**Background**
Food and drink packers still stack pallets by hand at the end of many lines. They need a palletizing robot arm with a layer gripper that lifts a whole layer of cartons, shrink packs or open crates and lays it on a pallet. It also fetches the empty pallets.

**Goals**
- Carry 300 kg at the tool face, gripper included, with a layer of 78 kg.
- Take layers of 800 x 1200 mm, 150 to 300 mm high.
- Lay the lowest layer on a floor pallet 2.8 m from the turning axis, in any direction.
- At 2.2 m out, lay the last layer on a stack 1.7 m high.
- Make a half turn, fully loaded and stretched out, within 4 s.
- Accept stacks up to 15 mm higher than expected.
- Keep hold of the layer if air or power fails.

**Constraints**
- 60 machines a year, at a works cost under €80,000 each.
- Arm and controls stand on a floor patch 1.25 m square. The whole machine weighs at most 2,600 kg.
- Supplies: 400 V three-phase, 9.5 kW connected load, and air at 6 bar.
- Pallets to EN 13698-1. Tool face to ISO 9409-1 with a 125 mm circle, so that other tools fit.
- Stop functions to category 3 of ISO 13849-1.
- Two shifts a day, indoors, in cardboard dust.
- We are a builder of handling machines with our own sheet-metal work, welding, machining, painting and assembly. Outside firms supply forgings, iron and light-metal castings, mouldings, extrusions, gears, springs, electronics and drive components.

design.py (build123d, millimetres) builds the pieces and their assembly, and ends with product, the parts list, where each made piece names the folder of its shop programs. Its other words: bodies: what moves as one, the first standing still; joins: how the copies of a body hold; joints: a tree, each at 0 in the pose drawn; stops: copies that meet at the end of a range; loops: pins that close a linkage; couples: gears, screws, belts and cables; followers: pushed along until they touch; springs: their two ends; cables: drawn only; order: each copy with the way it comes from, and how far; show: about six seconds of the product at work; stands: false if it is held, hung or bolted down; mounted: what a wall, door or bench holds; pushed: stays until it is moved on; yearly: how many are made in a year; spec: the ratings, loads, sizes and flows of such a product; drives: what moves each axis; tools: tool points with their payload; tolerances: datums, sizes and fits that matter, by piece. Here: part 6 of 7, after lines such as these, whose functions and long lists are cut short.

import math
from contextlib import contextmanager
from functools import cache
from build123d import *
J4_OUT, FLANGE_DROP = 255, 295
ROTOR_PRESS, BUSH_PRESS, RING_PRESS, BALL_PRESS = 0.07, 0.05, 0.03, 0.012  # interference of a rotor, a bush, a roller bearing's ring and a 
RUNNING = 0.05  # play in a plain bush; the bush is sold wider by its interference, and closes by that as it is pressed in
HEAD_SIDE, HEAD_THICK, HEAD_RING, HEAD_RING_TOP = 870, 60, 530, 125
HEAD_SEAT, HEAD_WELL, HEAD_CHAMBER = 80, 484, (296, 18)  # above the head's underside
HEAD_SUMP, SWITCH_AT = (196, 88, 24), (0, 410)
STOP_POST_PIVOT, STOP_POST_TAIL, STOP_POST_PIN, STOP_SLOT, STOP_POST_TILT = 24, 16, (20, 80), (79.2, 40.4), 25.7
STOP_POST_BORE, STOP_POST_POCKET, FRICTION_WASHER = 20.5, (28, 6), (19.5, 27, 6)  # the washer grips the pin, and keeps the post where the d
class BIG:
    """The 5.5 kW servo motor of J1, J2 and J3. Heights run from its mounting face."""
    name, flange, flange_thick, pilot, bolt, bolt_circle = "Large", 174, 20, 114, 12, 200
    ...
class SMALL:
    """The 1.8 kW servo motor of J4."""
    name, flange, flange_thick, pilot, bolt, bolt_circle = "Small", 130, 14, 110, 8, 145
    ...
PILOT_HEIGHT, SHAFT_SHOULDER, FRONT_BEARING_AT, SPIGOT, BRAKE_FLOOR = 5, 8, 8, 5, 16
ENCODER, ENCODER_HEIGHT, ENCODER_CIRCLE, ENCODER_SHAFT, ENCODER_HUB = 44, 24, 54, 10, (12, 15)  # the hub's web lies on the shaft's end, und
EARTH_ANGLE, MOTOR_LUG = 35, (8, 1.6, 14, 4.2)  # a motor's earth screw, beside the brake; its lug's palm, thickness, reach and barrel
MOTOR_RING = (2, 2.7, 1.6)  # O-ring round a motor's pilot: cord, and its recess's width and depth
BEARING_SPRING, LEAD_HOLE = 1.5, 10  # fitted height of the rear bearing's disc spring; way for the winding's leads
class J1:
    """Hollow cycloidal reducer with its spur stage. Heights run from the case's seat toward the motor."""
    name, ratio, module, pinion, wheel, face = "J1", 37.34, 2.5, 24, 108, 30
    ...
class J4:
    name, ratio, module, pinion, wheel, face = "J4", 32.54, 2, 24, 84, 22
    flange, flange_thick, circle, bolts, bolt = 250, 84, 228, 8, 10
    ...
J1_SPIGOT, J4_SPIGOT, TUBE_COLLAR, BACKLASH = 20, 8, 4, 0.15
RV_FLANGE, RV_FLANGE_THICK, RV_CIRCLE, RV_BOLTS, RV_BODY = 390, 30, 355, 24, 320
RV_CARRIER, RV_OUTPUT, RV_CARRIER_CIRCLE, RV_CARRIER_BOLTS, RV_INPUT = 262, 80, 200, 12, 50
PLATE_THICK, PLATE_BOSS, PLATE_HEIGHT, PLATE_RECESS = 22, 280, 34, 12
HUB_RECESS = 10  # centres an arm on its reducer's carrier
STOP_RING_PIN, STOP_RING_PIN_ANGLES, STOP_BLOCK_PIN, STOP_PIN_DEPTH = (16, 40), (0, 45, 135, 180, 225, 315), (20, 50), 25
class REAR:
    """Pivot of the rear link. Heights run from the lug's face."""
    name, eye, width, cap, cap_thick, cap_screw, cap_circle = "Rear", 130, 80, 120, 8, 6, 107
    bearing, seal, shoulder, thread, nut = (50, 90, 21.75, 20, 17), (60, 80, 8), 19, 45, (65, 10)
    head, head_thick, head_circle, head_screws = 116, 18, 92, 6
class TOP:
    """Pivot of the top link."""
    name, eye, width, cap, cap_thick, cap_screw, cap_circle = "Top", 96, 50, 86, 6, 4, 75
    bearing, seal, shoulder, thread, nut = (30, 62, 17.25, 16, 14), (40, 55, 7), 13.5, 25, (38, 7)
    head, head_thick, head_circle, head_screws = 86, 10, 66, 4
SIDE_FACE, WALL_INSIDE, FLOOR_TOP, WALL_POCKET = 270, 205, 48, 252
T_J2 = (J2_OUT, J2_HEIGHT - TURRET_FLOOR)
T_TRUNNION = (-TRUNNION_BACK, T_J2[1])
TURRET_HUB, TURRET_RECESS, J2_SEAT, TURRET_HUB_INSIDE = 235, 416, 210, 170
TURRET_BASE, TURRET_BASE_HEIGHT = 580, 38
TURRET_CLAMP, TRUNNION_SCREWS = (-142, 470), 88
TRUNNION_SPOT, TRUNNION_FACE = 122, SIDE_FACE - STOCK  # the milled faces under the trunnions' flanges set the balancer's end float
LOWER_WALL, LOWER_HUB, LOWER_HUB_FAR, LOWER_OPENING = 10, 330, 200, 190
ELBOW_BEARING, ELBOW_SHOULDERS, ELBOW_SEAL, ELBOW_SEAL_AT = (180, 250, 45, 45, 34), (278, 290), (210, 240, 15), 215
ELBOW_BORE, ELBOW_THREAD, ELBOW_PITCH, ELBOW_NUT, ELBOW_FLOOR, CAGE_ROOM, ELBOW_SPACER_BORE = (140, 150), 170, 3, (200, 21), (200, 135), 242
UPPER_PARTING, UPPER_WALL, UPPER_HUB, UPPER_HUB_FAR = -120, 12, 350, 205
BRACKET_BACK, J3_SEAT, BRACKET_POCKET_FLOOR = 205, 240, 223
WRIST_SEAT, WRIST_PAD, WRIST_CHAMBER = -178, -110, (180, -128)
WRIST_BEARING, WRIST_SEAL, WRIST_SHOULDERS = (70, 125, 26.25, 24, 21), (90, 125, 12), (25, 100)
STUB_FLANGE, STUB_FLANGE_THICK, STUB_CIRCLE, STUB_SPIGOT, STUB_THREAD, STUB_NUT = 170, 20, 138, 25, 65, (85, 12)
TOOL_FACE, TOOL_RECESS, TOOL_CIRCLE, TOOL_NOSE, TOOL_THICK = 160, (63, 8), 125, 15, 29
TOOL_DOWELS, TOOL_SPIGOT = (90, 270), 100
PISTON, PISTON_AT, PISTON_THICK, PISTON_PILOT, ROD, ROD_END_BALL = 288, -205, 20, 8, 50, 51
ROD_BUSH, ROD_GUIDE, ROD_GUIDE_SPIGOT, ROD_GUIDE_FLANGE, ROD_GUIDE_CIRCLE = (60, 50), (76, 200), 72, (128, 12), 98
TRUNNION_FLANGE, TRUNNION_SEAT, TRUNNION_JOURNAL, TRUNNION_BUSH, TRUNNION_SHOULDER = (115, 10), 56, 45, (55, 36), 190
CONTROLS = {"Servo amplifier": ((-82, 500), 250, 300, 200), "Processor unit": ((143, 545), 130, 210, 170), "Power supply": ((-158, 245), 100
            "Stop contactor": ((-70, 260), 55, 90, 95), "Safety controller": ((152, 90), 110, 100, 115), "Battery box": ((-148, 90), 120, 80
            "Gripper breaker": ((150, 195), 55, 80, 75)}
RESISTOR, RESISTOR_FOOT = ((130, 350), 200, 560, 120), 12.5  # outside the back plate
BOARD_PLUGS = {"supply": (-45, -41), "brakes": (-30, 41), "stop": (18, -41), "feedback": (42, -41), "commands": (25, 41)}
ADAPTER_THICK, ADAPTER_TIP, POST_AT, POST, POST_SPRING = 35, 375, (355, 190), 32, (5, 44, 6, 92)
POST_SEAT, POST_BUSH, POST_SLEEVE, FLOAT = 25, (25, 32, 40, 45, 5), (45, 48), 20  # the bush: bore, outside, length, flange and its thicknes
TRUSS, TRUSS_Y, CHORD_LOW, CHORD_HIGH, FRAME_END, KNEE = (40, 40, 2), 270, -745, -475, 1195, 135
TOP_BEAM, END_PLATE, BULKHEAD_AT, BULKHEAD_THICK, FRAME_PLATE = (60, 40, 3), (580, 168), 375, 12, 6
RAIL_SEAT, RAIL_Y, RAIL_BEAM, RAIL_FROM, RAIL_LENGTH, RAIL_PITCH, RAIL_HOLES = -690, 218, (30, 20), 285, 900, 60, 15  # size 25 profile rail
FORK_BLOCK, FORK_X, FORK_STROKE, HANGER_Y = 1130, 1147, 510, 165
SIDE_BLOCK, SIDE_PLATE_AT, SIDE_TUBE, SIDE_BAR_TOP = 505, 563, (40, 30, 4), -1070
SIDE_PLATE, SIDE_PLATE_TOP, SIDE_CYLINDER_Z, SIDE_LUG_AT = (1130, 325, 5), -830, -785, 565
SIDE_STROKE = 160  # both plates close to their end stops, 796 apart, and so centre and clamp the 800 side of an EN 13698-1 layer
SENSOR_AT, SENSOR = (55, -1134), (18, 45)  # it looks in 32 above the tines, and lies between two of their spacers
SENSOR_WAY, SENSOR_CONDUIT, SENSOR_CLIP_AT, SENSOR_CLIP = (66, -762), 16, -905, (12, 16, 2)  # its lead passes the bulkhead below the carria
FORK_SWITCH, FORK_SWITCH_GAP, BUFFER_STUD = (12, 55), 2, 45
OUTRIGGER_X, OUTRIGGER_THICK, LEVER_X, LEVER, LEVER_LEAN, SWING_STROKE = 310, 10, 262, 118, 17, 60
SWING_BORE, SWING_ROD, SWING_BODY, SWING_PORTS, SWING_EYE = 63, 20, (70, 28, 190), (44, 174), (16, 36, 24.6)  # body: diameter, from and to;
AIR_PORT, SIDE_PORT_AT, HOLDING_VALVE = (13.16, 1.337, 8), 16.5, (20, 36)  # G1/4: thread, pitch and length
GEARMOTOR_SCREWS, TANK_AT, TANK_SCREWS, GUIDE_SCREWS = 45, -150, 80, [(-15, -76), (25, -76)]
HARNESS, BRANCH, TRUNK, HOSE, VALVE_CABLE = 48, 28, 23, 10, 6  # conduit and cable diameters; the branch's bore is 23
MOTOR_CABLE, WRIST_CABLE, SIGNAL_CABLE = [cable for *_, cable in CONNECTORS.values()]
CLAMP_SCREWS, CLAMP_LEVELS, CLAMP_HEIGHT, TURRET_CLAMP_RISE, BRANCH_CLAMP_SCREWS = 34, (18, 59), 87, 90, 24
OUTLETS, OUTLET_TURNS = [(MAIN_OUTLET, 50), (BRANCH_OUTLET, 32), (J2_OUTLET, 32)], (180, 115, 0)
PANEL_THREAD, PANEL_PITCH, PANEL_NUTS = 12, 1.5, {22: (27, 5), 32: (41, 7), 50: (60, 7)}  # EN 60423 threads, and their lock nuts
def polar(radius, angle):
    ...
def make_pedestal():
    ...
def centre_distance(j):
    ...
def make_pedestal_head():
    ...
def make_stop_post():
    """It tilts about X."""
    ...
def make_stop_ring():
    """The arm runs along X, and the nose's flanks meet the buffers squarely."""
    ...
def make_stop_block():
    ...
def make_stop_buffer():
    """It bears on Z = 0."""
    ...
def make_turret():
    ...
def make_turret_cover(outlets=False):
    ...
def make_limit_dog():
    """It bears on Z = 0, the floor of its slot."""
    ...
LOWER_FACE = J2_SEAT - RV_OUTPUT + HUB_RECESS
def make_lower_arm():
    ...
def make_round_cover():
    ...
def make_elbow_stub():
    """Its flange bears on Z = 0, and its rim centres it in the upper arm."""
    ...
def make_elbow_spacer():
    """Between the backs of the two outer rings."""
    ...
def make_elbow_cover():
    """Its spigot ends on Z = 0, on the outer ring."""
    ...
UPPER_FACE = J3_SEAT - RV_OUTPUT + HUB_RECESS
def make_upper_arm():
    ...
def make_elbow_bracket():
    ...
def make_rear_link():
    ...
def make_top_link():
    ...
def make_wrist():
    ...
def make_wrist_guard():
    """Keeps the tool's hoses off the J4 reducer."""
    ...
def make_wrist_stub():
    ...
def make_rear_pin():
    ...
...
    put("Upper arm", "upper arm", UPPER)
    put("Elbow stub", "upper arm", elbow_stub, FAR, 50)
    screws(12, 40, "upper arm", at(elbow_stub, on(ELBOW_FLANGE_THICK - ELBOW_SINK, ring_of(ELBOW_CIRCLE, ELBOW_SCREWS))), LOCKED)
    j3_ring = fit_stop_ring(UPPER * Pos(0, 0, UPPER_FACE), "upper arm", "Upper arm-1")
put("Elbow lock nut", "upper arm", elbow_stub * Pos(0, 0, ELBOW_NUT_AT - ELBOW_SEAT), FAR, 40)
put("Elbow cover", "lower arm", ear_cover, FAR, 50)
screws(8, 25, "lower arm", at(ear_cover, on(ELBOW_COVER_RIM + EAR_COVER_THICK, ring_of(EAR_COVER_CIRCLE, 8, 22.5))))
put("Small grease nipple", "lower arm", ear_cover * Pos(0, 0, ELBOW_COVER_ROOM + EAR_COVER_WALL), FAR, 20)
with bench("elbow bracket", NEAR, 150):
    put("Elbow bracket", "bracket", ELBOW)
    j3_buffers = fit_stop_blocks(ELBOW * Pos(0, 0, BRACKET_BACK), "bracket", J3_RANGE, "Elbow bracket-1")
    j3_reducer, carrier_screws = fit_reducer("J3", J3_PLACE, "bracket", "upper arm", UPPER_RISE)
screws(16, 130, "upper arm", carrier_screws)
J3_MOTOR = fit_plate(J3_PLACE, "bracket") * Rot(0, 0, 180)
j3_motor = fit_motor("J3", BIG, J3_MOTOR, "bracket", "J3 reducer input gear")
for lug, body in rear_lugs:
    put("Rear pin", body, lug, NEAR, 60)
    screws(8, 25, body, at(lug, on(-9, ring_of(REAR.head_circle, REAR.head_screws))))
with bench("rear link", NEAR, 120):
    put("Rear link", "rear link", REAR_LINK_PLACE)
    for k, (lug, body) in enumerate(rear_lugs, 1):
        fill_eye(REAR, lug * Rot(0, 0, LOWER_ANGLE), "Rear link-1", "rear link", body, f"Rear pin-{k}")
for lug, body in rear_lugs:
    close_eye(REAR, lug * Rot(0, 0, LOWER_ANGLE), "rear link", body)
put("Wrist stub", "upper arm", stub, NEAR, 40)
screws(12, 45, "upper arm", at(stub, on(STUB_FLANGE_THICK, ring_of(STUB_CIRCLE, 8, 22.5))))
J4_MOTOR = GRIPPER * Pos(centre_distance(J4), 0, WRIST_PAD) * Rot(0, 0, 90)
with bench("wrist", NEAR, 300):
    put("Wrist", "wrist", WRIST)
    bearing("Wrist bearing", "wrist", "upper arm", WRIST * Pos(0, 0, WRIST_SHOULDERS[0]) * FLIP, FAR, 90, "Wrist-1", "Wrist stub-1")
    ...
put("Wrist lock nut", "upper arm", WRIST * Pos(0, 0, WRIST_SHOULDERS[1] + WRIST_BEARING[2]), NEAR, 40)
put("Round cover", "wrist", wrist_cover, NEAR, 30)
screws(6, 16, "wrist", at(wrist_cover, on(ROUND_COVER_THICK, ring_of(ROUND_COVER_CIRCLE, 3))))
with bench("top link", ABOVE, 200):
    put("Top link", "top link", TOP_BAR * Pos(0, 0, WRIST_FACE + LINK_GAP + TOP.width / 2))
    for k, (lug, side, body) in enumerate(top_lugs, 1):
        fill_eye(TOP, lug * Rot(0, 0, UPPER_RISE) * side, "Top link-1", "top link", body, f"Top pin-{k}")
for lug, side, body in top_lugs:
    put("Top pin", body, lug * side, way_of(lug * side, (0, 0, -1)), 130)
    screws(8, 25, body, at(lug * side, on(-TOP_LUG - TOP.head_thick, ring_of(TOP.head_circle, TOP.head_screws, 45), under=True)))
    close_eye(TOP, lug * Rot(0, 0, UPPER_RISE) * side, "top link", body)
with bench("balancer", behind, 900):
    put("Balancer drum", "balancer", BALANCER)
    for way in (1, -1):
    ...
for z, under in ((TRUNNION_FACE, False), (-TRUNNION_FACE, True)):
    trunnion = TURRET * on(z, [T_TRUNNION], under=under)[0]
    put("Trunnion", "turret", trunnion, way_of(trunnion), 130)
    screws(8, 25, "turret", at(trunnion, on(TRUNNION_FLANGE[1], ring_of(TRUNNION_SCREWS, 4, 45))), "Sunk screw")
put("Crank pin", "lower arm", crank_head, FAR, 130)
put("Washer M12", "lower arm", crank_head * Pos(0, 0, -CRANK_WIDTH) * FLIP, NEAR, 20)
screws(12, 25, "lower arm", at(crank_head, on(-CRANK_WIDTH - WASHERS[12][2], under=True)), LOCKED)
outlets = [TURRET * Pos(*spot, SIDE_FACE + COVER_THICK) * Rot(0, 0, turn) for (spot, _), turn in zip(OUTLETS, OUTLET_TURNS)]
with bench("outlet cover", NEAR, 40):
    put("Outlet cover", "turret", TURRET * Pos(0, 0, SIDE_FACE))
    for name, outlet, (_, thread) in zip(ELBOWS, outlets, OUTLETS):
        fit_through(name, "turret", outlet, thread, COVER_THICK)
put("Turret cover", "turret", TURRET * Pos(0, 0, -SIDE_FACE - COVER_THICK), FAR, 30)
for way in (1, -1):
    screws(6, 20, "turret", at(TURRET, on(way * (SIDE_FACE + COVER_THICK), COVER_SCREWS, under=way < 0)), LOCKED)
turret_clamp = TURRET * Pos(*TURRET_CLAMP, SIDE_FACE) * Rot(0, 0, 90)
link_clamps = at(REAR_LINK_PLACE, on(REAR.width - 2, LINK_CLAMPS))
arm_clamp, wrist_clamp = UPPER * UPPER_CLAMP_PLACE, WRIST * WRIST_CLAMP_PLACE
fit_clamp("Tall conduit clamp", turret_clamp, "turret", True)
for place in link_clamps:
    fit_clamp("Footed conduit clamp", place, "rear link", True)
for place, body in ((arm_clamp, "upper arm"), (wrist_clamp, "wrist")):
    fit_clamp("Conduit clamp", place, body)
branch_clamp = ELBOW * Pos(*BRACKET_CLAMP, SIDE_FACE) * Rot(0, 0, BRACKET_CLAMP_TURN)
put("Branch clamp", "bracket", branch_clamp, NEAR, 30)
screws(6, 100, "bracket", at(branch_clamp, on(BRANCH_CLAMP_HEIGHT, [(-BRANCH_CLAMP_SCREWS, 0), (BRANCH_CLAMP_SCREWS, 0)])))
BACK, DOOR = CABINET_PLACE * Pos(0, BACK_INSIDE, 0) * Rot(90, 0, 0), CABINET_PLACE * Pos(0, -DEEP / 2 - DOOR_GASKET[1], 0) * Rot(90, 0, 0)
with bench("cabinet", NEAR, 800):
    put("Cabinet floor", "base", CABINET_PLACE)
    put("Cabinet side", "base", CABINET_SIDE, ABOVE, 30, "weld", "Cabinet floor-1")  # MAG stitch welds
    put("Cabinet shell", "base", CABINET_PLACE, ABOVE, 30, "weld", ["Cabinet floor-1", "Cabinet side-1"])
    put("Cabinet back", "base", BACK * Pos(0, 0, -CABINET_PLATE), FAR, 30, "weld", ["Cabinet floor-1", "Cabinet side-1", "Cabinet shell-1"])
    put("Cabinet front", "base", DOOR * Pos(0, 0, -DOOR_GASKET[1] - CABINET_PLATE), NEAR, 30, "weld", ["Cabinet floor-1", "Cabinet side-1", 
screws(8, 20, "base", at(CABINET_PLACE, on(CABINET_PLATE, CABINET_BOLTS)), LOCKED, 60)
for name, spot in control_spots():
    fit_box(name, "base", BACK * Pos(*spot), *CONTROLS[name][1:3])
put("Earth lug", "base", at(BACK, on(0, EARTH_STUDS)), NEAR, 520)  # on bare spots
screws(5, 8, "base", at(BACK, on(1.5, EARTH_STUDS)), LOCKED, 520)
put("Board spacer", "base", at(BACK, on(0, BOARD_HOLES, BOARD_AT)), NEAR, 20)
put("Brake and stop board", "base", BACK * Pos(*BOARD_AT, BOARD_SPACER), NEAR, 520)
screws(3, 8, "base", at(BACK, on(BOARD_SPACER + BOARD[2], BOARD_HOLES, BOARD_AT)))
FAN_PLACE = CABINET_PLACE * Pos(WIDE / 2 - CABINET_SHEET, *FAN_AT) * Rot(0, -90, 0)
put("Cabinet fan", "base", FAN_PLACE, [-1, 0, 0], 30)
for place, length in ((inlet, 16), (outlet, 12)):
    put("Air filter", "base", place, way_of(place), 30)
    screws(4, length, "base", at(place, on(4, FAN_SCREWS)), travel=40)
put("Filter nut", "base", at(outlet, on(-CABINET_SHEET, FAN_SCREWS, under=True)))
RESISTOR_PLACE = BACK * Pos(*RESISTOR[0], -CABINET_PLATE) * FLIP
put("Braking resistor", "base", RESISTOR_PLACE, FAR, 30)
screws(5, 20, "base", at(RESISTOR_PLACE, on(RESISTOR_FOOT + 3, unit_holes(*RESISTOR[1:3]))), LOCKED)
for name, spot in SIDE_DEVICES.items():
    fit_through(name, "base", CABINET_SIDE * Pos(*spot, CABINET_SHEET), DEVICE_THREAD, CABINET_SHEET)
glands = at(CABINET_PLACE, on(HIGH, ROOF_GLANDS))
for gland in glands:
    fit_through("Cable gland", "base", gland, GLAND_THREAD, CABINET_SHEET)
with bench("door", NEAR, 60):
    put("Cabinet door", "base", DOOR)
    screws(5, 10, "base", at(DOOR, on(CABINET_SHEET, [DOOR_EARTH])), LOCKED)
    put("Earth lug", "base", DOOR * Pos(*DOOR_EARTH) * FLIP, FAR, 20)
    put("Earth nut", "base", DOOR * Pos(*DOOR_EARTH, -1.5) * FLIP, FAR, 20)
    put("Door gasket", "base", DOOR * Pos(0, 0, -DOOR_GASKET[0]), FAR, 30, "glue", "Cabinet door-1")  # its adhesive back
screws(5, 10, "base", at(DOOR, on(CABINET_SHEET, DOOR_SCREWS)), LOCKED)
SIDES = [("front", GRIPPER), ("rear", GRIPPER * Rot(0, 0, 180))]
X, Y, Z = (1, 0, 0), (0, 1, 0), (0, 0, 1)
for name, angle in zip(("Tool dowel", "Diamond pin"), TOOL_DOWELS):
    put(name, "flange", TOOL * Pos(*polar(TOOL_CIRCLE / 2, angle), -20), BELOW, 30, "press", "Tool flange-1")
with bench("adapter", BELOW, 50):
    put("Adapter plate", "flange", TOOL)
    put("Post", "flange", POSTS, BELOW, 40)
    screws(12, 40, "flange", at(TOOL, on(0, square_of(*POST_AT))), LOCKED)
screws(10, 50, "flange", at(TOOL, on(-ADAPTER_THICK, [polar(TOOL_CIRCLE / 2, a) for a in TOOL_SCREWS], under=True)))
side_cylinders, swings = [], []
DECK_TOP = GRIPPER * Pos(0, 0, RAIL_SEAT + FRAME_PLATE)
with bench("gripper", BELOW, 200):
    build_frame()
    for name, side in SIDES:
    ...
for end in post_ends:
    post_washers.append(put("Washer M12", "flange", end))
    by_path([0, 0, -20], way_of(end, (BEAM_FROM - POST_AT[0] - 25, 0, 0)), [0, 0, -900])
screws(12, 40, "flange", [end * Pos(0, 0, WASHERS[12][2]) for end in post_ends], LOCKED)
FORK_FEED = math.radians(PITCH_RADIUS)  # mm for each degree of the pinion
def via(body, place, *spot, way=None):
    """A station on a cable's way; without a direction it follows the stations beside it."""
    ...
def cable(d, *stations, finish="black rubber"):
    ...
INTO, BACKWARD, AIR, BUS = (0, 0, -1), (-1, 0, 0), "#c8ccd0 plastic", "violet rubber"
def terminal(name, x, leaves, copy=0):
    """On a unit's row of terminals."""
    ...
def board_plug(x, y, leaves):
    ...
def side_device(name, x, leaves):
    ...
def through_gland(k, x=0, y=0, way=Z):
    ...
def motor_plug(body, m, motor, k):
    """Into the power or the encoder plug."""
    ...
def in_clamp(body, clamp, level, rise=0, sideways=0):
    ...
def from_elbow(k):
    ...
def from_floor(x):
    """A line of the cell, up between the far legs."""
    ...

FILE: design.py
def cabinet_wires():
    def wire(d, start, end, out, colour="black"):
        """It bows out to that distance from the back plate."""
        middle = (start[1] + end[1]) / 2
        return cable(d, start, ("base", Vector(middle.X, BACK_INSIDE - out, middle.Z), None), end, finish=f"{colour} rubber")

    amplifier, contactor, safety = "Servo amplifier", "Stop contactor", "Safety controller"
    return [
        cable(16, *from_floor(-150), *through_gland(3, way=INTO)),
        cable(10, via("base", glands[3], 0, 0, -PANEL_THREAD - 5, way=INTO), via("base", BACK, -90, 610, 320), side_device("Main switch", 0, False)),
        cable(4, via("base", places["Earth lug"][1], 20, 0, 3.5, way=X), via("base", BACK, -120, 165, 60), via("base", BACK, -130, 200, 330), via("base", DOOR, -100, 400, -60),
              via("base", places["Earth lug"][2], 20, 0, 3.5, way=BACKWARD), finish="green rubber"),
        cable(4, via("base", glands[3], 8, 0, -PANEL_THREAD - 5, way=INTO), via("base", BACK, -140, 400, 265), via("base", BACK, -140, 330, 200), via("base", BACK, -140, 330, 45), via("base", places["Earth lug"][0], 20, 0, 3.5, way=BACKWARD),
              finish="green rubber"),
        cable(8, side_device("Main switch", 4, True), via("base", BACK, 40, 480, 350), via("base", BACK, -70, 280, 270), terminal(contactor, -12, False)),
        cable(5, side_device("Main switch", -6, True), via("base", BACK, 60, 450, 375), via("base", BACK, -30, 130, 320), terminal("Transformer", -40, False)),
        wire(8, terminal(contactor, 8, True), terminal(contactor, 19, False, 1), 137),
        cable(8, terminal(contactor, -12, True, 1), via("base", BACK, -17, 262, 201), via("base", BACK, -17, 320, 255), terminal(amplifier, 65, False)),
        wire(5, terminal("Transformer", -60, True), terminal("Power supply", -35, False), 220),
        wire(4, terminal("Power supply", 35, True), board_plug(*BOARD_PLUGS["supply"], False), 200, "red"),
        wire(4, terminal("Power supply", 20, True), terminal("Processor unit", -45, False), 300, "red"),
        wire(4, terminal("Power supply", -15, True), terminal(safety, -44, False), 260, "red"),
        *[cable(2, terminal("Power supply", x, True), via("base", BACK, 60, 215 + x, 290), via("base", FAN_PLACE, 20, x, 38, way=INTO), finish=f"{colour} rubber") for x, colour in ((0, "red"), (3, "black"))],
        cable(8, terminal(amplifier, 105, True), via("base", BACK, 35, 480, 258), *through_gland(7), via("base", CABINET_PLACE, 80, 110, HIGH + 90), via("base", RESISTOR_PLACE, 0, -RESISTOR[2] / 2 - 60, RESISTOR[3] + 30),
              via("base", RESISTOR_PLACE, 0, 28 - RESISTOR[2] / 2, RESISTOR[3], way=INTO)),
        wire(3, terminal("Battery box", -40, True), terminal(amplifier, -105, False), 250, "blue"),
        wire(5, terminal("Processor unit", -25, True), terminal(amplifier, 90, False), 260, "violet"),
        wire(5, terminal("Processor unit", 0, True), board_plug(*BOARD_PLUGS["commands"], False), 215, "grey"),
        wire(5, board_plug(*BOARD_PLUGS["brakes"], True), terminal(amplifier, 78, False), 250, "grey"),
        wire(5, terminal(contactor, 0, True, 1), terminal("Gripper breaker", -12, False), 190),
        cable(6, side_device("Pendant socket", 4, True), via("base", BACK, 150, 490, 330), terminal("Processor unit", 30, False), finish="grey rubber"),
        cable(4, via("base", HEAD_PLACE, SWITCH_AT[0], SWITCH_AT[1] + 18, HEAD_THICK + 40, way=Y), via("base", HEAD_PLACE, 0, 460, 40, way=INTO), via("base", HEAD_PLACE, -10, 440, -70), via("base", HEAD_PLACE, -60, 150, -170),
              *through_gland(6, 6, -6, INTO), via("base", BACK, 0, 580, 290), via("base", BACK, 170, 520, 280), terminal("Processor unit", 48, False)),
        # The stop chain
        *[wire(4, terminal(safety, x, True), terminal(contactor, shift, False, k), 215 - 10 * k, "blue") for k, (x, shift) in enumerate(((-35, 0), (-26, 10)))],
        wire(4, terminal(safety, -8, True), terminal("Processor unit", 15, False), 270, "grey"),
        *[wire(4, terminal(safety, x, True), board_plug(*BOARD_PLUGS[plug], False), 190, "yellow") for x, plug in ((1, "stop"), (10, "feedback"))],
        cable(4, side_device("Emergency stop", 0, True), via("base", BACK, 130, 500, 420), via("base", BACK, 150, 150, 260), terminal(safety, 19, False), finish="yellow rubber"),
        cable(5, side_device("Pendant socket", -4, True), via("base", BACK, 150, 400, 400), via("base", BACK, 162, 150, 250), terminal(safety, 28, False), finish="yellow rubber"),
        *[cable(6, *from_floor(start), *through_gland(6, x, 5, INTO), via("base", BACK, -50 + 2 * x, 540, 290), via("base", BACK, 160 + 2 * x, 330, 290), via("base", BACK, 190 + x, 130, 220), terminal(safety, end, False), finish="yellow rubber")
          for start, x, end in ((-110, -5, 36), (-80, 5, 44))],  # from the fence's interlock, and from the operator box outside the fence
    ]


def base_cables():
    found = []
    for k, (d, x) in enumerate(((MOTOR_CABLE, -5), (SIGNAL_CABLE, 7))):
        found.append(cable(d, terminal("Servo amplifier", 30 + 18 * k, True), via("base", glands[2], x - 50, 90, -290), *through_gland(2, x, -2), motor_plug("base", BIG, J1_MOTOR, k)))
    # In the turret the trunks bend over to the near wall, clear of the balancer's swing.
    for k, (start, gland, (x, y), *bends) in enumerate(((-15, 0, (18, 0), (62, 135, 70)), (-60, 1, (-18, 0), (10, 128, 55), (12, 175, 180)), (-88, 4, (0, -26), (45, 160, 110)))):
        found.append(cable(TRUNK, terminal("Servo amplifier", start, True), *through_gland(gland), *[via("base", HEAD_PLACE, x, y, z, way=Z) for z in (-40, 40)], via("turret", TURRET, x, FLOOR_TOP + 5, -y, way=Y),
                           *[via("turret", TURRET, *bend) for bend in bends], via("turret", outlets[k], 0, 0, -PANEL_THREAD, way=Z)))
    # For the gripper: air, power, fieldbus, and the switched 24 V of its valves
    from_cabinet = lambda name, spot, x, y: [terminal(name, spot, True), via("base", BACK, 60, 440 - y * 10, 290), *through_gland(5, x, y)]
    for d, start, (x, y), (a, b), finish in ((HOSE, from_floor(-30), (-12, 24), (0, -17), AIR), (HOSE, from_cabinet("Gripper breaker", 12, 4, 0), (12, 24), (12, -12), "black rubber"),
                                             (SIGNAL_CABLE, from_cabinet("Processor unit", 12, -5, -4), (0, 32), (-12, -12), BUS), (VALVE_CABLE, from_cabinet("Safety controller", -17, -4, 6), (0, 18), (0, 17), "yellow rubber")):
        found.append(cable(d, *start, via("base", HEAD_PLACE, x, y, -40, way=Z), via("base", HEAD_PLACE, x, y, 40, way=Z), via("turret", TURRET, x, FLOOR_TOP + 5, -y, way=Y),
                           via("turret", TURRET, 85 - a, 150 + y, 50), via("turret", outlets[0], a, b, -PANEL_THREAD, way=Z), finish=finish))
    return found


def motor_leads():
    """Inside each motor: from the sockets to the winding, the earth screw, the brake, the encoder and the thermistor."""
    found = []
    for body, m, motor in (("base", BIG, J1_MOTOR), ("turret", BIG, J2_MOTOR), ("bracket", BIG, J3_MOTOR), ("wrist", SMALL, J4_MOTOR)):
        power, signal = [motor * socket for socket in socket_places(m)]
        way, floor, gap = m.cavity / 2 - LEAD_HOLE / 2 - 0.5, m.housing + BRAKE_FLOOR, (m.brake + m.cavity) / 4
        (turn, offset), (reach, _, level) = m.sockets[1], socket_places(m)[0].position
        angle, top, winding = turn + math.degrees(math.asin(offset / gap)), floor + m.brake_length, m.stack_from + m.stack + m.end_turns
        round_brake = lambda degrees, y, z, heading: via(body, motor * Rot(0, 0, degrees), gap, y, z, way=heading)
        for y, colour in ((-2.6, "brown"), (0, "black"), (2.6, "grey")):
            found.append(cable(2.5, via(body, power, 0, y, -8, way=INTO), *[via(body, motor, way, y, z, way=INTO) for z in (level - 12, floor, winding)], finish=f"{colour} rubber"))
        found.append(cable(2.5, via(body, power, 2.2, 2.2, -8, way=INTO), via(body, motor, gap - 1, 4, level - 9, way=(-0.2, 0.4, -1)),
                           via(body, motor * earth_place(m), MOTOR_LUG[2], 0, MOTOR_LUG[3] / 2, way=BACKWARD), finish="green rubber"))
        for y, colour in ((-1, "red"), (1, "blue")):
            found.append(cable(1.5, via(body, power, -3, y, -8, way=INTO), via(body, motor, m.brake / 2, y, level + 3, way=BACKWARD), finish=f"{colour} rubber"))
        for y, colour in ((-1.1, "grey"), (1.1, "white")):  # the encoder's supply pair and its data pair
            found.append(cable(2, via(body, signal, -1, y, -8, way=INTO), round_brake(angle, y, level + 10, Z), round_brake(angle, y, top + 2, Z),
                               via(body, motor * Rot(0, 0, angle), ENCODER / 2, y, top + 14, way=BACKWARD), finish=f"{colour} rubber"))
        found.append(cable(2, via(body, signal, 2, 0, -8, way=INTO), round_brake(angle + 7, 0, level - 7, (0, 1, -0.7)), round_brake(-16, 0, floor + 12, (0, 1, -0.3)),
                           *[via(body, motor, way - x, y, z, way=INTO) for x, y, z in ((2.2, -2.2, floor), (3, -2, winding))], finish="yellow rubber"))  # the thermistor's pair
    return found

def arm_cables():
    def up_the_link(level):
        out = SIDE_FACE + TURRET_CLAMP_RISE + CLAMP_LEVELS[level] + 4
        return [*in_clamp("turret", turret_clamp, level, TURRET_CLAMP_RISE), via("turret", TURRET, -155, 635, out), via("rear link", REAR_BAR, 190, 105, out),
                *in_clamp("rear link", link_clamps[0], level), *in_clamp("rear link", link_clamps[1], level)]

    j2_split, j3_split = via("turret", TURRET, 250, 175, 345, way=(1, -0.6, 0.9)), via("bracket", ELBOW, -270, 130, 375, way=(0.45, -0.8, 0.6))
    wrist_split = lambda x, y: via("wrist", wrist_clamp, 40, x, CLAMP_LEVELS[1] + y, way=X)
    # The bight at the elbow swings out to the far side: it is 1880 long between its clamps
    bight = [via("rear link", REAR_BAR, 1170, 180, 405), via("rear link", REAR_BAR, 1260, 170, 325), via("bracket", ELBOW, -635, 345, 65), via("bracket", ELBOW, -515, 360, -235),
             via("bracket", ELBOW, -350, 210, -355), via("upper arm", UPPER, -160, 225, -335), via("upper arm", UPPER, 65, 355, -120)]
    found = [
        cable(HARNESS, from_elbow(0), via("turret", TURRET, -105, 170, 350), via("turret", TURRET, -165, 300, 395), *up_the_link(1), *bight,
              *in_clamp("upper arm", arm_clamp, 1), via("upper arm", UPPER, 480, 320, 0), via("upper arm", UPPER, 700, 180, 60), via("upper arm", UPPER, 930, 80, 60), via("upper arm", UPPER, 1150, 115, 50),
              via("wrist", WRIST, -25, 215, 48), via("wrist", WRIST, 110, 260, 48), *in_clamp("wrist", wrist_clamp, 1), wrist_split(0, 0)),
        cable(BRANCH, from_elbow(1), via("turret", TURRET, -115, 345, 350), *up_the_link(0), via("rear link", REAR_BAR, 1100, 130, 378), via("bracket", ELBOW, -490, 275, 385),
              *[via("bracket", branch_clamp, 0, y, BRANCH_CLAMP_LEVEL, way=(0, -1, 0)) for y in (16, -16)], j3_split),
        cable(BRANCH, from_elbow(2), j2_split),
    ]
    for k, d in enumerate((MOTOR_CABLE, SIGNAL_CABLE)):
        found += [cable(d, j2_split, via("turret", J2_MOTOR * socket_places(BIG)[k], 15, -45, 125), motor_plug("turret", BIG, J2_MOTOR, k)),
                  cable(d, j3_split, motor_plug("bracket", BIG, J3_MOTOR, k))]
    found += [cable(WRIST_CABLE, wrist_split(0, 9), via("wrist", WRIST, 249, 26, -153), via("wrist", WRIST, 326, 29, -180), motor_plug("wrist", SMALL, J4_MOTOR, 0)),
              cable(SIGNAL_CABLE, wrist_split(10, 0), via("wrist", WRIST, 360, 140, 30), via("wrist", WRIST, 515, 95, 0), motor_plug("wrist", SMALL, J4_MOTOR, 1))]
    for d, (x, y), lane, name, spot, finish in ((HOSE, (-9, 0), -45, "Filter regulator", -15, AIR), (HOSE, (6, -8), -45, "Motor starter", -18, "black rubber"), (SIGNAL_CABLE, (6, 8), 45, "I/O box", -38, BUS),
                                                (VALVE_CABLE, (-5, 12), 62, "Dump valve", -22, "yellow rubber")):
        end, way = terminal(name, spot, False), math.copysign(1, x)
        found.append(cable(d, wrist_split(x, y), via("wrist", GRIPPER, x, y, WRIST_PAD + 30, way=INTO), via("flange", GRIPPER, x, y, -FLANGE_DROP - ADAPTER_THICK, way=INTO),
                           aboard(way * 150, 0.6 * lane, -470), window(way, lane, -510, way), ("gripper", end[1] + Vector(-way * 70, 0, 75), None), end, finish=finish))
    return found


def aboard(*spot, way=None):
    return via("gripper", GRIPPER, *spot, way=way)


def window(end, y, z, heading):
    """Through the front (1) or the rear (-1) bulkhead."""
    return aboard(end * (BULKHEAD_AT + BULKHEAD_THICK / 2), y, z, way=(heading, 0, 0))


def arch(d, start, end, rise, finish):
    return cable(d, start, ("gripper", (start[1] + end[1]) / 2 + Vector(0, 0, rise), None), end, finish=finish)


def air_lines():
    tank = lambda y, way: via("gripper", DECK_TOP, TANK_AT, y, 147, way=way)
    found = [
        arch(HOSE, terminal("Filter regulator", 15, True), terminal("Dump valve", 0, False), 90, AIR),
        cable(HOSE, terminal("Dump valve", 18, True), aboard(-700, 10, -450), window(-1, -80, -512, 1), aboard(-220, -65, -485), tank(-50, INTO), finish=AIR),
        cable(HOSE, tank(50, Z), aboard(-220, 48, -490), window(-1, 45, -520, -1), aboard(-800, -20, -440), terminal("Valve terminal", 65, False), finish=AIR),
        arch(6, terminal("Valve terminal", -65, True), terminal("Pressure switch", -12, False), 70, AIR),
    ]
    for k, ((name, side), (_, _, swing)) in enumerate(zip(SIDES, swings)):
        s, swinging = 1 - 2 * k, f"{name} swing cylinder"
        side_in, swing_in = at(places["Side cylinder"][k], side_ports()), at(swing, swing_ports())
        inlet = lambda body, ports, port: via(body, ports[1], 0, 0, 0, way=INTO) if port else via(body, ports[0], *HOLDING_INLET, way=BACKWARD)
        trunk = lambda x, y, z: [terminal("Valve terminal", x, True), aboard(x - 900, y / 2 - 50, -455 if y > 0 else -475), aboard(-720, y * (1 if y > 0 else 1.1), -470 if y > 0 else -520), window(-1, y, z, 1)]
        tees = via("gripper", side_in[1], 0, 0, 60, way=INTO), via(swinging, swing_in[1], 25, 0, 50, way=(-1, 0, -0.8))
        for port in (0, 1):
            x = -38 + 12 * (4 * k + port)
            down = [via("gripper", side, 255, 160, -715), via("gripper", side, 275, 65, -780)] if port == 0 else [via("gripper", side, 160, 165, -715), tees[0]]
            over = [aboard(-150, 135 + 8 * port, -520, way=X), aboard(170 - 100 * port, 150 + 10 * port, -600)] if s > 0 else []
            found.append(cable(6, *trunk(x, s * (150 + 8 * port), -590 - 10 * port), *over, *down, inlet("gripper", side_in, port)))
            over = [] if s > 0 else [aboard(-150, 110 + 8 * port, -505, way=X), aboard(120 + 20 * port, 150 + 8 * port, -530)]
            through = [via("gripper", side, LEVER_FACE + 12 + 22 * port, -TRUSS_Y + 35, -550 + 25 * port, way=(0, -1, 0))] + [tees[1]] * port
            found.append(cable(6, *trunk(x + 24, -s * (122 + 8 * port), -550 - 10 * port), *over, *through, inlet(swinging, swing_in, port)))
        # Each holding valve's pilot line is teed into the line that opens its cylinder.
        pilot = lambda body, ports: via(body, ports[0], 0, 0, HOLDING_VALVE[1], way=Z)
        found += [cable(4, pilot("gripper", side_in), via("gripper", side_in[0], 35, 10, 70, way=X), via("gripper", side_in[1], -35, 0, 85, way=X), tees[0], finish=AIR),
                  cable(4, pilot(swinging, swing_in), via(swinging, swing_in[0], -30, 0, 62, way=BACKWARD), tees[1], finish=AIR)]
    return found


def gripper_leads():
    starter, box, signal = "Motor starter", "I/O box", "#b8324a rubber"
    to_rear = lambda y, z: [aboard(690, y / 2, -460), window(1, y, z, -1), aboard(0, y, z + 15, way=BACKWARD)]
    found = [
        arch(VALVE_CABLE, terminal("Dump valve", -11, True), terminal("Valve terminal", 56, False), 70, "yellow rubber"),
        arch(SIGNAL_CABLE, terminal(box, -52, True), terminal(starter, 32, False), 45, BUS),
        cable(4, terminal(starter, -32, True), aboard(590, -20, -510), aboard(640, 80, -570), via("gripper", tray_earth, 55, 0, 22, way=INTO), via("gripper", tray_earth, 20, 0, 3.5, way=BACKWARD), finish="green rubber"),
        *[cable(d, terminal(starter, x, True), aboard(590 + x, -115 - x / 2, -490), window(1, y, z, -1), via("gripper", DECK_TOP, 223, y - 15, 100, way=BACKWARD), finish=finish)
          for d, x, y, z, finish in ((HOSE, 0, -130, -570, "black rubber"), (VALVE_CABLE, 16, -152, -590, "grey rubber"))],  # the fork motor with its brake, and its encoder
        *[cable(5, terminal(box, 12 * k, True), *to_rear(95 + 8 * k, -508), window(-1, 95 + 8 * k, -508, -1), aboard(-760, 100 + 8 * k, -440), aboard(-920, 40, -440), terminal(name, x, False), finish=finish)
          for k, (name, x, finish) in enumerate((("Valve terminal", -50, BUS), ("Pressure switch", 12, signal)))],
    ]
    for k, (name, side) in enumerate(SIDES):
        # One lead gathers the reed switches and the layer sensor of each end, and runs out to the side plate below the carriages.
        s, body, (y, z), clip = 1 - 2 * k, f"{name} side plate", SENSOR_WAY, places["Conduit clip"][k]
        way_out = [via("gripper", side, x, -s * y, z, way=X) for x in (BULKHEAD_AT - 30, BULKHEAD_AT + 40)]
        down, swinging = aboard(260 * s, -10, RAIL_SEAT, way=INTO), f"{SIDES[1 - k][0]} swing cylinder"
        there = [*to_rear(86, -510), aboard(-220, 15, -500)] if s < 0 else [aboard(700, -50, -470), window(1, -45, -570, -1)]
        back = [aboard(-180, 40, -510), aboard(0, 78, -493, way=X), window(1, 78, -508, 1), aboard(690, 30, -460)] if s > 0 else [window(1, 70, -508, 1), aboard(690, 22, -460)]
        clipped = [via(body, clip, clip_centre()[0], -s * run, clip_centre()[2], way=(0, s, 0)) for run in (8, -8)]
        rear, (sensor_y, sensor_z) = SIDE_PLATE_AT + SIDE_TUBE[1] + 5, SENSOR_AT
        found += [cable(5, terminal(box, 28 + 12 * k, True), *there, down, aboard(290 * s, -42, -745), way_out[0], finish=signal),
                  cable(3, via("gripper", side, 200, 0, SIDE_CYLINDER_Z + 25, way=Z), via("gripper", side, 240, 0, -720), ("gripper", down[1], -down[2]), finish=signal),
                  cable(3, via(swinging, swings[1 - k][2], 0, 1.5 - SWING_BODY[0] / 2, 110, way=(0, -1, 0)), via("gripper", side, 185, 320, -600, way=(0, -1, 0)), via("gripper", side, 245, 150, -585), down, finish=signal),
                  cable(4, via("gripper", places["Fork switch"][k], 0, 0, FORK_SWITCH[1], way=Z), via("gripper", side, *FORK_SWITCH_AT, -600, way=Z), *back, terminal(box, -12 - 10 * k, False), finish=signal),
                  cable(SENSOR_CONDUIT, *way_out, via(body, side, 615, -s * y, z, way=X), via(body, side, 680, -s * 90, z - 68, way=(0, -s * 0.4, -1)), *clipped),
                  cable(4, clipped[1], via(body, side, SIDE_PLATE_AT + 10, -s * 130, SENSOR_CLIP_AT - 50, way=INTO), via(body, side, rear, -sensor_y, SIDE_BAR_TOP + 15, way=INTO),
                        via(body, side, rear, -sensor_y, sensor_z + SENSOR[0] / 3, way=INTO), finish=signal)]
    return found


# Rails: 400 V three-phase, 14 A, from the mains through the main switch and both stop contactors to the servo amplifier, and through a 6 A breaker to the gripper's inverter;
#   230 V, 2.7 A, from the transformer to the power supply; 24 V, 20 A, from that to the processor, the safety controller, the board, the fan and the gripper's I/O box; 6 V from the battery box to the encoders.
# J1, J2, J3 motors: 40 A stages of the amplifier, by a cable of 4 x 2.5 and 2 x 1 mm2 each; J4 motor: its 20 A stage, by 4 x 1.5 and 2 x 1 mm2. J1's run direct; J2's take the third trunk and the motor cable
#   elbow, J3's the second trunk and the branch, J4's the first trunk and the harness. Each cable's fourth core ends on the earth screw in its motor's brake housing, and so earths
#   the motor and the casting that this is screwed to.
# Braking, 1.3 kW on average at full duty: the amplifier's chopper and the 2 kW resistor behind the cabinet. Fan: the 24 V rail.
# Brakes, 24 V 1 A each: one MOSFET of the brake and stop board each, clamped at 25 V so that they close fast, by the pair in their motor's cable. Encoders and thermistors: the amplifier's inputs, by the signal cable beside it.
# Stop chain, category 3 of ISO 13849-1: the safety controller reads two channels each of the cabinet's stop button, the pendant's stop button and enabling switch, the fence's interlock, and the stop button
#   and mode key of the cell's operator box, which stands outside the fence with the reset button. On a stop the processor brakes the axes by their motors; the safety controller then drops the board's two
#   force-guided relays, which feed the brakes, and 0.1 s later both contactors and the gripper's dump valve and valves. It resets only by hand, once the feedback contacts of all these have closed.
# Half-turn switch: an input of the processor, which checks J1's count against it as the dog passes at 90 degrees.
# Gripper: air at 6 bar from the cell, 400 V, fieldbus with 24 V, and the switched 24 V rise through J1, and run in the harness and through J4. The bus ends in the I/O box, which reads the pressure switch,
#   the eight reed switches, the fork switches and the layer sensors, and passes it on by one lead to the inverter and by one to the valve terminal. The inverter drives the fork motor and its brake,
#   reads its encoder and reports the forks' place; its earth core is bonded to the frame. The terminal's own node switches the eight coils from the switched 24 V.
# On a stop, or if air or power fails, the dump valve vents the tank and the lines. The holding valve in each cylinder's closing port then keeps the side plates and the guides shut on the layer,
#   which lies on the braked forks; only pressure in the opening line, or its manual release, lets go.
# A lead of several cores is drawn as one cable, and the harness and the branch as their conduits; the ties that bundle the lines under J1 and along the gripper's frame are left out
cables = cabinet_wires() + base_cables() + arm_cables() + motor_leads() + air_lines() + gripper_leads()

tolerances = {name: {"general": "ISO 2768-mK", "datums": [[TOOL_RECESS[0] / 2 + 10, 0, 0], [TOOL_RECESS[0] / 2, 0, z]],
                     "features": [{"at": [*polar(TOOL_CIRCLE / 2, angle), z], "size": "H7", "position": 0.03} for angle in TOOL_DOWELS]}
              for name, z in (("Tool flange", 4), ("Adapter plate", -4))}
# Seats of the reducers' and motors' spigots: the face that each piece stands on, and a point on each bore's wall
for name, face, seats in (("Turret", [TURRET_BASE / 2 - 10, 0, 0], [[J1.body / 2, J1_SPIGOT / 2, 0], [T_J2[0] + RV_BODY / 2, T_J2[1], J2_SEAT - 10]]),
                          ("Pedestal head", [0, -HEAD_CHAMBER[0] / 2, 0], [[-J1.carrier / 2, 0, HEAD_SEAT - 3], [centre_distance(J1), BIG.pilot / 2, PILOT_HEIGHT - 1]]),
                          ("Lower arm", [LOWER_HUB / 2 - 15, 0, LOWER_FACE], [[RV_CARRIER / 2, 0, LOWER_FACE - HUB_RECESS / 2]]),
                          ("Upper arm", [0, -UPPER_HUB / 2 + 30, UPPER_FACE], [[RV_CARRIER / 2, 0, UPPER_FACE - HUB_RECESS / 2]]),
                          ("Elbow bracket", [RV_FLANGE / 2 - 5, 0, J3_SEAT], [[RV_BODY / 2, 0, J3_SEAT - 10]]),
                          ("Wrist", [J4_OUT + J4.circle / 2, WRIST_SEAT, 0], [[J4_OUT - J4.body / 2, WRIST_SEAT + J4_SPIGOT / 2, 0]]),
                          ("Motor plate", [RV_FLANGE / 2 - 5, 0, 0], [[RV_BODY / 2, 0, PLATE_RECESS / 2], [BIG.pilot / 2, 0, PLATE_THICK]])):
    tolerances[name] = {"general": "ISO 2768-mK", "datums": [face, seats[0]], "features": [{"at": wall, "size": "H8"} for wall in seats]}
tolerances["Turret"]["features"] += [{"at": [T_TRUNNION[0] + TRUNNION_SCREWS / 2, T_TRUNNION[1], way * TRUNNION_FACE], "place": 0.1} for way in (1, -1)]

CLOSED = {"forks": round(FORK_STROKE / FORK_FEED), **{f"{name} {joint}": travel for name, _ in SIDES for joint, travel in (("side plate", SIDE_STROKE), ("swing", SWING_STROKE))}}
OPEN = dict.fromkeys(CLOSED, 0)

if __name__ == "__main__":
    assembly = Compound(children=[
        *[place * make_pedestal() for place in places["Pedestal"]],  # Pedestal
        *[place * make_pedestal_head() for place in places["Pedestal head"]],  # Pedestal head
        *[place * make_limit_switch() for place in places["Half-turn switch"]],  # Half-turn switch
        *[place * make_stop_post() for place in places["Stop post"]],  # Stop post
        *[place * make_ring(*FRICTION_WASHER) for place in places["Friction washer"]],  # Friction washer
        *[place * make_spring_pin(*STOP_POST_PIN) for place in places["Stop post pin"]],  # Stop post pin
        *[place * make_turret() for place in places["Turret"]],  # Turret
        *[place * make_shaft_seal(*J1.seal) for place in places["J1 tube seal"]],  # J1 tube seal
        *[place * make_hollow_case(J1) for place in places["J1 reducer case"]],  # J1 reducer case
        *[place * make_hollow_carrier(J1) for place in places["J1 reducer carrier"]],  # J1 reducer carrier
        *[place * make_hollow_sleeve(J1) for place in places["J1 reducer sleeve"]],  # J1 reducer sleeve
        *[place * make_centre_wheel(J1) for place in places["J1 centre wheel"]],  # J1 centre wheel
        *[place * make_limit_dog() for place in places["Limit dog"]],  # Limit dog
        *[place * make_cable_tube(J1) for place in places["J1 cable tube"]],  # J1 cable tube
        *[place * make_motor_housing(BIG) for place in places["Large motor housing"]],  # Large motor housing
        *[place * make_shaft_seal(*BIG.seal) for place in places["Large motor seal"]],  # Large motor seal
        *[place * make_stator(BIG) for place in places["Large motor stator"]],  # Large motor stator
        *[place * make_motor_shaft(BIG) for place in places["Large motor shaft"]],  # Large motor shaft
        *[place * make_rotor(BIG) for place in places["Large motor rotor"]],  # Large motor rotor
        *[place * make_ball_bearing(*BIG.front, True, BALL_PRESS) for place in places["Large front bearing outer ring"]],  # Large front bearing outer ring
        *[place * make_ball_bearing(*BIG.front, False) for place in places["Large front bearing inner ring"]],  # Large front bearing inner ring
        *[place * make_ball_bearing(*BIG.rear, True) for place in places["Large rear bearing outer ring"]],  # Large rear bearing outer ring
        *[place * make_ball_bearing(*BIG.rear, False) for place in places["Large rear bearing inner ring"]],  # Large rear bearing inner ring
        *[place * make_key(BIG, 0) for place in places["Large gear key"]],  # Large gear key
        *[place * make_key(BIG, 1) for place in places["Large brake key"]],  # Large brake key
        *[place * make_bearing_spring(BIG) for place in places["Large bearing spring"]],  # Large bearing spring
        *[place * make_brake_housing(BIG) for place in places["Large brake housing"]],  # Large brake housing
        *[place * make_motor_earth_lug() for place in places["Motor earth lug"]],  # Motor earth lug
        *[place * make_brake_body(BIG) for place in places["Large brake"]],  # Large brake
        *[place * make_brake_disc(BIG) for place in places["Large brake disc"]],  # Large brake disc
        *[place * make_encoder_body() for place in places["Absolute encoder"]],  # Absolute encoder
        *[place * make_encoder_disc() for place in places["Absolute encoder disc"]],  # Absolute encoder disc
        *[place * make_power_socket() for place in places["Large power connector"]],  # Large power connector
        *[place * make_power_plug() for place in places["Large power plug"]],  # Large power plug
        *[place * make_connector("Motor connector") for place in places["Motor connector"]],  # Motor connector
        *[place * make_connector("Encoder connector") for place in places["Encoder connector"]],  # Encoder connector
        *[place * make_encoder_cap(BIG) for place in places["Large encoder cap"]],  # Large encoder cap
        *[place * make_o_ring(BIG.pilot, MOTOR_RING[0]) for place in places["Large motor O-ring"]],  # Large motor O-ring
        *[place * make_pinion(J1, BIG) for place in places["J1 pinion"]],  # J1 pinion
        *[place * make_ring(*WASHERS[10]) for place in places["Washer M10"]],  # Washer M10
        *[place * make_grease_nipple(6) for place in places["Small grease nipple"]],  # Small grease nipple
        *[place * make_vent_plug(6) for place in places["Small vent plug"]],  # Small vent plug
        *[place * make_stop_block() for place in places["Stop block"]],  # Stop block
        *[place * make_stop_buffer() for place in places["Stop buffer"]],  # Stop buffer
        *[place * make_spring_pin(*STOP_BLOCK_PIN) for place in places["Stop block pin"]],  # Stop block pin
        *[place * make_stop_ring() for place in places["Stop ring"]],  # Stop ring
        *[place * make_spring_pin(*STOP_RING_PIN) for place in places["Stop ring pin"]],  # Stop ring pin
        *[place * make_lower_arm() for place in places["Lower arm"]],  # Lower arm
        *[place * make_reducer_case() for place in places["J2 reducer case"]],  # J2 reducer case
        *[place * make_reducer_carrier() for place in places["J2 reducer carrier"]],  # J2 reducer carrier
        *[place * make_o_ring(RV_BODY - 2 * RV_RING_GROOVE[2], 3.3) for place in places["Reducer O-ring"]],  # Reducer O-ring
        *[place * make_motor_plate() for place in places["Motor plate"]],  # Motor plate
        *[place * make_grease_nipple(8) for place in places["Grease nipple"]],  # Grease nipple
        *[place * make_vent_plug(8) for place in places["Vent plug"]],  # Vent plug
        *[place * make_reducer_input() for place in places["J2 reducer input gear"]],  # J2 reducer input gear
        *[place * make_round_cover() for place in places["Round cover"]],  # Round cover
        *[place * make_shaft_seal(*ELBOW_SEAL) for place in places["Elbow seal"]],  # Elbow seal
        *[place * make_taper_bearing(*ELBOW_BEARING, True) for place in places["Elbow bearing outer ring"]],  # Elbow bearing outer ring
        *[place * make_taper_bearing(*ELBOW_BEARING, False) for place in places["Elbow bearing inner ring"]],  # Elbow bearing inner ring
        *[place * make_elbow_spacer() for place in places["Elbow spacer"]],  # Elbow spacer

        *[place * make_upper_arm() for place in places["Upper arm"]],  # Upper arm
        *[place * make_elbow_stub() for place in places["Elbow stub"]],  # Elbow stub
        *[place * make_lock_nut(ELBOW_THREAD, *ELBOW_NUT) for place in places["Elbow lock nut"]],  # Elbow lock nut
        *[place * make_elbow_cover() for place in places["Elbow cover"]],  # Elbow cover
        *[place * make_elbow_bracket() for place in places["Elbow bracket"]],  # Elbow bracket
        *[place * make_reducer_case() for place in places["J3 reducer case"]],  # J3 reducer case
        *[place * make_reducer_carrier() for place in places["J3 reducer carrier"]],  # J3 reducer carrier
        *[place * make_reducer_input() for place in places["J3 reducer input gear"]],  # J3 reducer input gear
        *[place * make_rear_pin() for place in places["Rear pin"]],  # Rear pin
        *[place * make_rear_link() for place in places["Rear link"]],  # Rear link
        *[place * make_shaft_seal(*REAR.seal) for place in places["Rear pivot seal"]],  # Rear pivot seal
        *[place * make_taper_bearing(*REAR.bearing, True) for place in places["Rear pivot bearing outer ring"]],  # Rear pivot bearing outer ring
        *[place * make_taper_bearing(*REAR.bearing, False) for place in places["Rear pivot bearing inner ring"]],  # Rear pivot bearing inner ring
        *[place * make_lock_nut(REAR.thread, *REAR.nut) for place in places["Rear pivot lock nut"]],  # Rear pivot lock nut
        *[place * make_pivot_cap(REAR) for place in places["Rear pivot cap"]],  # Rear pivot cap
        *[place * make_wrist_stub() for place in places["Wrist stub"]],  # Wrist stub
        *[place * make_wrist() for place in places["Wrist"]],  # Wrist
        *[place * make_taper_bearing(*WRIST_BEARING, True) for place in places["Wrist bearing outer ring"]],  # Wrist bearing outer ring
        *[place * make_taper_bearing(*WRIST_BEARING, False) for place in places["Wrist bearing inner ring"]],  # Wrist bearing inner ring
        *[place * make_shaft_seal(*WRIST_SEAL) for place in places["Wrist seal"]],  # Wrist seal
        *[place * make_hollow_case(J4) for place in places["J4 reducer case"]],  # J4 reducer case
        *[place * make_hollow_carrier(J4) for place in places["J4 reducer carrier"]],  # J4 reducer carrier
        *[place * make_hollow_sleeve(J4) for place in places["J4 reducer sleeve"]],  # J4 reducer sleeve
        *[place * make_centre_wheel(J4) for place in places["J4 centre wheel"]],  # J4 centre wheel
        *[place * make_tool_flange() for place in places["Tool flange"]],  # Tool flange
        *[place * make_shaft_seal(*J4.seal) for place in places["J4 tube seal"]],  # J4 tube seal
        *[place * make_cable_tube(J4) for place in places["J4 cable tube"]],  # J4 cable tube
        *[place * make_motor_housing(SMALL) for place in places["Small motor housing"]],  # Small motor housing
        *[place * make_shaft_seal(*SMALL.seal) for place in places["Small motor seal"]],  # Small motor seal
        *[place * make_stator(SMALL) for place in places["Small motor stator"]],  # Small motor stator
        *[place * make_motor_shaft(SMALL) for place in places["Small motor shaft"]],  # Small motor shaft
        *[place * make_rotor(SMALL) for place in places["Small motor rotor"]],  # Small motor rotor
        *[place * make_ball_bearing(*SMALL.front, True, BALL_PRESS) for place in places["Small front bearing outer ring"]],  # Small front bearing outer ring
        *[place * make_ball_bearing(*SMALL.front, False) for place in places["Small front bearing inner ring"]],  # Small front bearing inner ring
        *[place * make_ball_bearing(*SMALL.rear, True) for place in places["Small rear bearing outer ring"]],  # Small rear bearing outer ring
        *[place * make_ball_bearing(*SMALL.rear, False) for place in places["Small rear bearing inner ring"]],  # Small rear bearing inner ring
        *[place * make_key(SMALL, 0) for place in places["Small gear key"]],  # Small gear key
        *[place * make_key(SMALL, 1) for place in places["Small brake key"]],  # Small brake key
        *[place * make_bearing_spring(SMALL) for place in places["Small bearing spring"]],  # Small bearing spring
        *[place * make_brake_housing(SMALL) for place in places["Small brake housing"]],  # Small brake housing
        *[place * make_brake_body(SMALL) for place in places["Small brake"]],  # Small brake
        *[place * make_brake_disc(SMALL) for place in places["Small brake disc"]],  # Small brake disc
        *[place * make_encoder_cap(SMALL) for place in places["Small encoder cap"]],  # Small encoder cap
        *[place * make_o_ring(SMALL.pilot, MOTOR_RING[0]) for place in places["Small motor O-ring"]],  # Small motor O-ring
        *[place * make_pinion(J4, SMALL) for place in places["J4 pinion"]],  # J4 pinion
        *[place * make_drain_plug() for place in places["Drain plug"]],  # Drain plug
        *[place * make_ring(*WASHERS[8]) for place in places["Washer M8"]],  # Washer M8
        *[place * make_wrist_guard() for place in places["Wrist guard"]],  # Wrist guard
        *[place * make_lock_nut(STUB_THREAD, *STUB_NUT) for place in places["Wrist lock nut"]],  # Wrist lock nut
        *[place * make_top_link() for place in places["Top link"]],  # Top link
        *[place * make_shaft_seal(*TOP.seal) for place in places["Top pivot seal"]],  # Top pivot seal
        *[place * make_taper_bearing(*TOP.bearing, True) for place in places["Top pivot bearing outer ring"]],  # Top pivot bearing outer ring
        *[place * make_taper_bearing(*TOP.bearing, False) for place in places["Top pivot bearing inner ring"]],  # Top pivot bearing inner ring
        *[place * make_top_pin() for place in places["Top pin"]],  # Top pin
        *[place * make_lock_nut(TOP.thread, *TOP.nut) for place in places["Top pivot lock nut"]],  # Top pivot lock nut
        *[place * make_pivot_cap(TOP) for place in places["Top pivot cap"]],  # Top pivot cap
        *[place * make_balancer_drum() for place in places["Balancer drum"]],  # Balancer drum
        *[place * make_bush(TRUNNION_JOURNAL, *TRUNNION_BUSH) for place in places["Trunnion bush"]],  # Trunnion bush
        *[place * make_balancer_rod() for place in places["Balancer rod"]],  # Balancer rod
        *[place * make_balancer_piston() for place in places["Balancer piston"]],  # Balancer piston
        *[place * make_inner_balancer_spring() for place in places["Inner balancer spring"]],  # Inner balancer spring
        *[place * make_middle_balancer_spring() for place in places["Middle balancer spring"]],  # Middle balancer spring
        *[place * make_balancer_spring() for place in places["Balancer spring"]],  # Balancer spring
        *[place * make_tie_rod() for place in places["Tie rod"]],  # Tie rod
        *[place * make_balancer_head() for place in places["Balancer head"]],  # Balancer head
        *[place * make_spring_case() for place in places["Spring case"]],  # Spring case
        *[place * make_rod_guide() for place in places["Rod guide"]],  # Rod guide
        *[place * make_bush(ROD + RUNNING, *ROD_BUSH) for place in places["Rod bush"]],  # Rod bush
        *[place * make_nut(16, 24, 14.8) for place in places["Tie rod nut"]],  # Tie rod nut
        *[place * make_rod_end() for place in places["Balancer rod end"]],  # Balancer rod end
        *[place * make_rod_end_ball() for place in places["Rod end ball"]],  # Rod end ball
        *[place * make_nut(30, 46, 15) for place in places["Rod end nut"]],  # Rod end nut
        *[place * make_trunnion() for place in places["Trunnion"]],  # Trunnion
        *[place * make_crank_pin() for place in places["Crank pin"]],  # Crank pin
        *[place * make_ring(*WASHERS[12]) for place in places["Washer M12"]],  # Washer M12
        *[place * make_turret_cover(True) for place in places["Outlet cover"]],  # Outlet cover
        *[place * make_conduit_elbow(OUTLETS[0][1], HARNESS) for place in places["Harness elbow"]],  # Harness elbow
        *[place * make_nut(50, *PANEL_NUTS[50]) for place in places["Panel nut M50"]],  # Panel nut M50
        *[place * make_conduit_elbow(OUTLETS[1][1], BRANCH) for place in places["Branch elbow"]],  # Branch elbow
        *[place * make_nut(32, *PANEL_NUTS[32]) for place in places["Panel nut M32"]],  # Panel nut M32
        *[place * make_conduit_elbow(OUTLETS[2][1], BRANCH) for place in places["Motor cable elbow"]],  # Motor cable elbow
        *[place * make_turret_cover() for place in places["Turret cover"]],  # Turret cover
        *[place * make_conduit_clamp(True, TURRET_CLAMP_RISE) for place in places["Tall conduit clamp"]],  # Tall conduit clamp
        *[place * make_conduit_clamp(True) for place in places["Footed conduit clamp"]],  # Footed conduit clamp
        *[place * make_conduit_clamp() for place in places["Conduit clamp"]],  # Conduit clamp
        *[place * make_branch_clamp() for place in places["Branch clamp"]],  # Branch clamp
        *[place * make_cabinet_floor() for place in places["Cabinet floor"]],  # Cabinet floor
        *[place * make_cabinet_side() for place in places["Cabinet side"]],  # Cabinet side
        *[place * make_cabinet_shell() for place in places["Cabinet shell"]],  # Cabinet shell
        *[place * make_cabinet_back() for place in places["Cabinet back"]],  # Cabinet back
        *[place * make_cabinet_front() for place in places["Cabinet front"]],  # Cabinet front
        *[place * make_unit(*CONTROLS["Servo amplifier"][1:]) for place in places["Servo amplifier"]],  # Servo amplifier
        *[place * make_unit(*CONTROLS["Processor unit"][1:]) for place in places["Processor unit"]],  # Processor unit
        *[place * make_unit(*CONTROLS["Power supply"][1:]) for place in places["Power supply"]],  # Power supply
        *[place * make_unit(*CONTROLS["Stop contactor"][1:]) for place in places["Stop contactor"]],  # Stop contactor
        *[place * make_unit(*CONTROLS["Safety controller"][1:]) for place in places["Safety controller"]],  # Safety controller
        *[place * make_resistor() for place in places["Braking resistor"]],  # Braking resistor
        *[place * make_unit(*CONTROLS["Battery box"][1:]) for place in places["Battery box"]],  # Battery box
        *[place * make_unit(*CONTROLS["Transformer"][1:]) for place in places["Transformer"]],  # Transformer
        *[place * make_unit(*CONTROLS["Gripper breaker"][1:]) for place in places["Gripper breaker"]],  # Gripper breaker
        *[place * make_earth_lug() for place in places["Earth lug"]],  # Earth lug
        *[place * make_board_spacer() for place in places["Board spacer"]],  # Board spacer
        *[place * make_brake_board() for place in places["Brake and stop board"]],  # Brake and stop board
        *[place * make_fan() for place in places["Cabinet fan"]],  # Cabinet fan
        *[place * make_air_filter() for place in places["Air filter"]],  # Air filter
        *[place * make_nut(4, 7, 3.2) for place in places["Filter nut"]],  # Filter nut
        *[place * make_gland() for place in places["Cable gland"]],  # Cable gland
        *[place * make_cabinet_door() for place in places["Cabinet door"]],  # Cabinet door
        *[place * make_door_gasket() for place in places["Door gasket"]],  # Door gasket
        *[place * make_nut(5, 8, 4.7) for place in places["Earth nut"]],  # Earth nut
        *[place * make_panel_device("stop") for place in places["Emergency stop"]],  # Emergency stop
        *[place * make_nut(22, *PANEL_NUTS[22]) for place in places["Panel nut M22"]],  # Panel nut M22
        *[place * make_panel_device("switch") for place in places["Main switch"]],  # Main switch
        *[place * make_panel_device("socket") for place in places["Pendant socket"]],  # Pendant socket
        *[place * make_dowel(10, 30) for place in places["Tool dowel"]],  # Tool dowel
        *[place * make_diamond_pin() for place in places["Diamond pin"]],  # Diamond pin
        *[place * make_adapter_plate() for place in places["Adapter plate"]],  # Adapter plate
        *[place * make_tube("Low chord") for place in places["Low chord"]],  # Low chord
        *[place * make_tube("End post") for place in places["End post"]],  # End post
        *[place * make_tube("Upright") for place in places["Upright"]],  # Upright
        *[place * make_gusset() for place in places["Gusset"]],  # Gusset
        *[place * make_tube("High chord") for place in places["High chord"]],  # High chord
        *[place * make_tube("Knee brace") for place in places["Knee brace"]],  # Knee brace
        *[place * make_bulkhead() for place in places["Bulkhead"]],  # Bulkhead
        *[place * make_tube("Cross tube") for place in places["Cross tube"]],  # Cross tube
        *[place * make_tube("Inner cross tube") for place in places["Inner cross tube"]],  # Inner cross tube
        *[place * make_deck() for place in places["Deck"]],  # Deck
        *[place * make_rail_beam() for place in places["Rail beam"]],  # Rail beam
        *[place * make_end_plate() for place in places["End plate"]],  # End plate
        *[place * make_tube("Top beam") for place in places["Top beam"]],  # Top beam
        *[place * make_post_sleeve() for place in places["Post sleeve"]],  # Post sleeve
        *[place * make_flanged_bush(*POST_BUSH) for place in places["Post bush"]],  # Post bush
        *[place * make_tray(0) for place in places["Box tray"]],  # Box tray
        *[place * make_outrigger() for place in places["Outrigger"]],  # Outrigger
        *[place * make_cylinder_lug() for place in places["Cylinder lug"]],  # Cylinder lug
        *[place * make_tray(1) for place in places["Valve tray"]],  # Valve tray
        *[place * make_buffer(20, BUFFER_HEIGHT, 6, BUFFER_STUD) for place in places["Fork buffer"]],  # Fork buffer
        *[place * make_nut(6, 10, 5.2) for place in places["Buffer nut"]],  # Buffer nut
        *[place * make_sensor(*FORK_SWITCH) for place in places["Fork switch"]],  # Fork switch
        *[place * make_nut(12, 17, 4) for place in places["Fork switch nut"]],  # Fork switch nut
        *[place * make_rail() for place in places["Profile rail"]],  # Profile rail
        *[place * make_rail_block() for place in places["Rail block"]],  # Rail block
        *[place * make_side_cylinder() for place in places["Side cylinder"]],  # Side cylinder
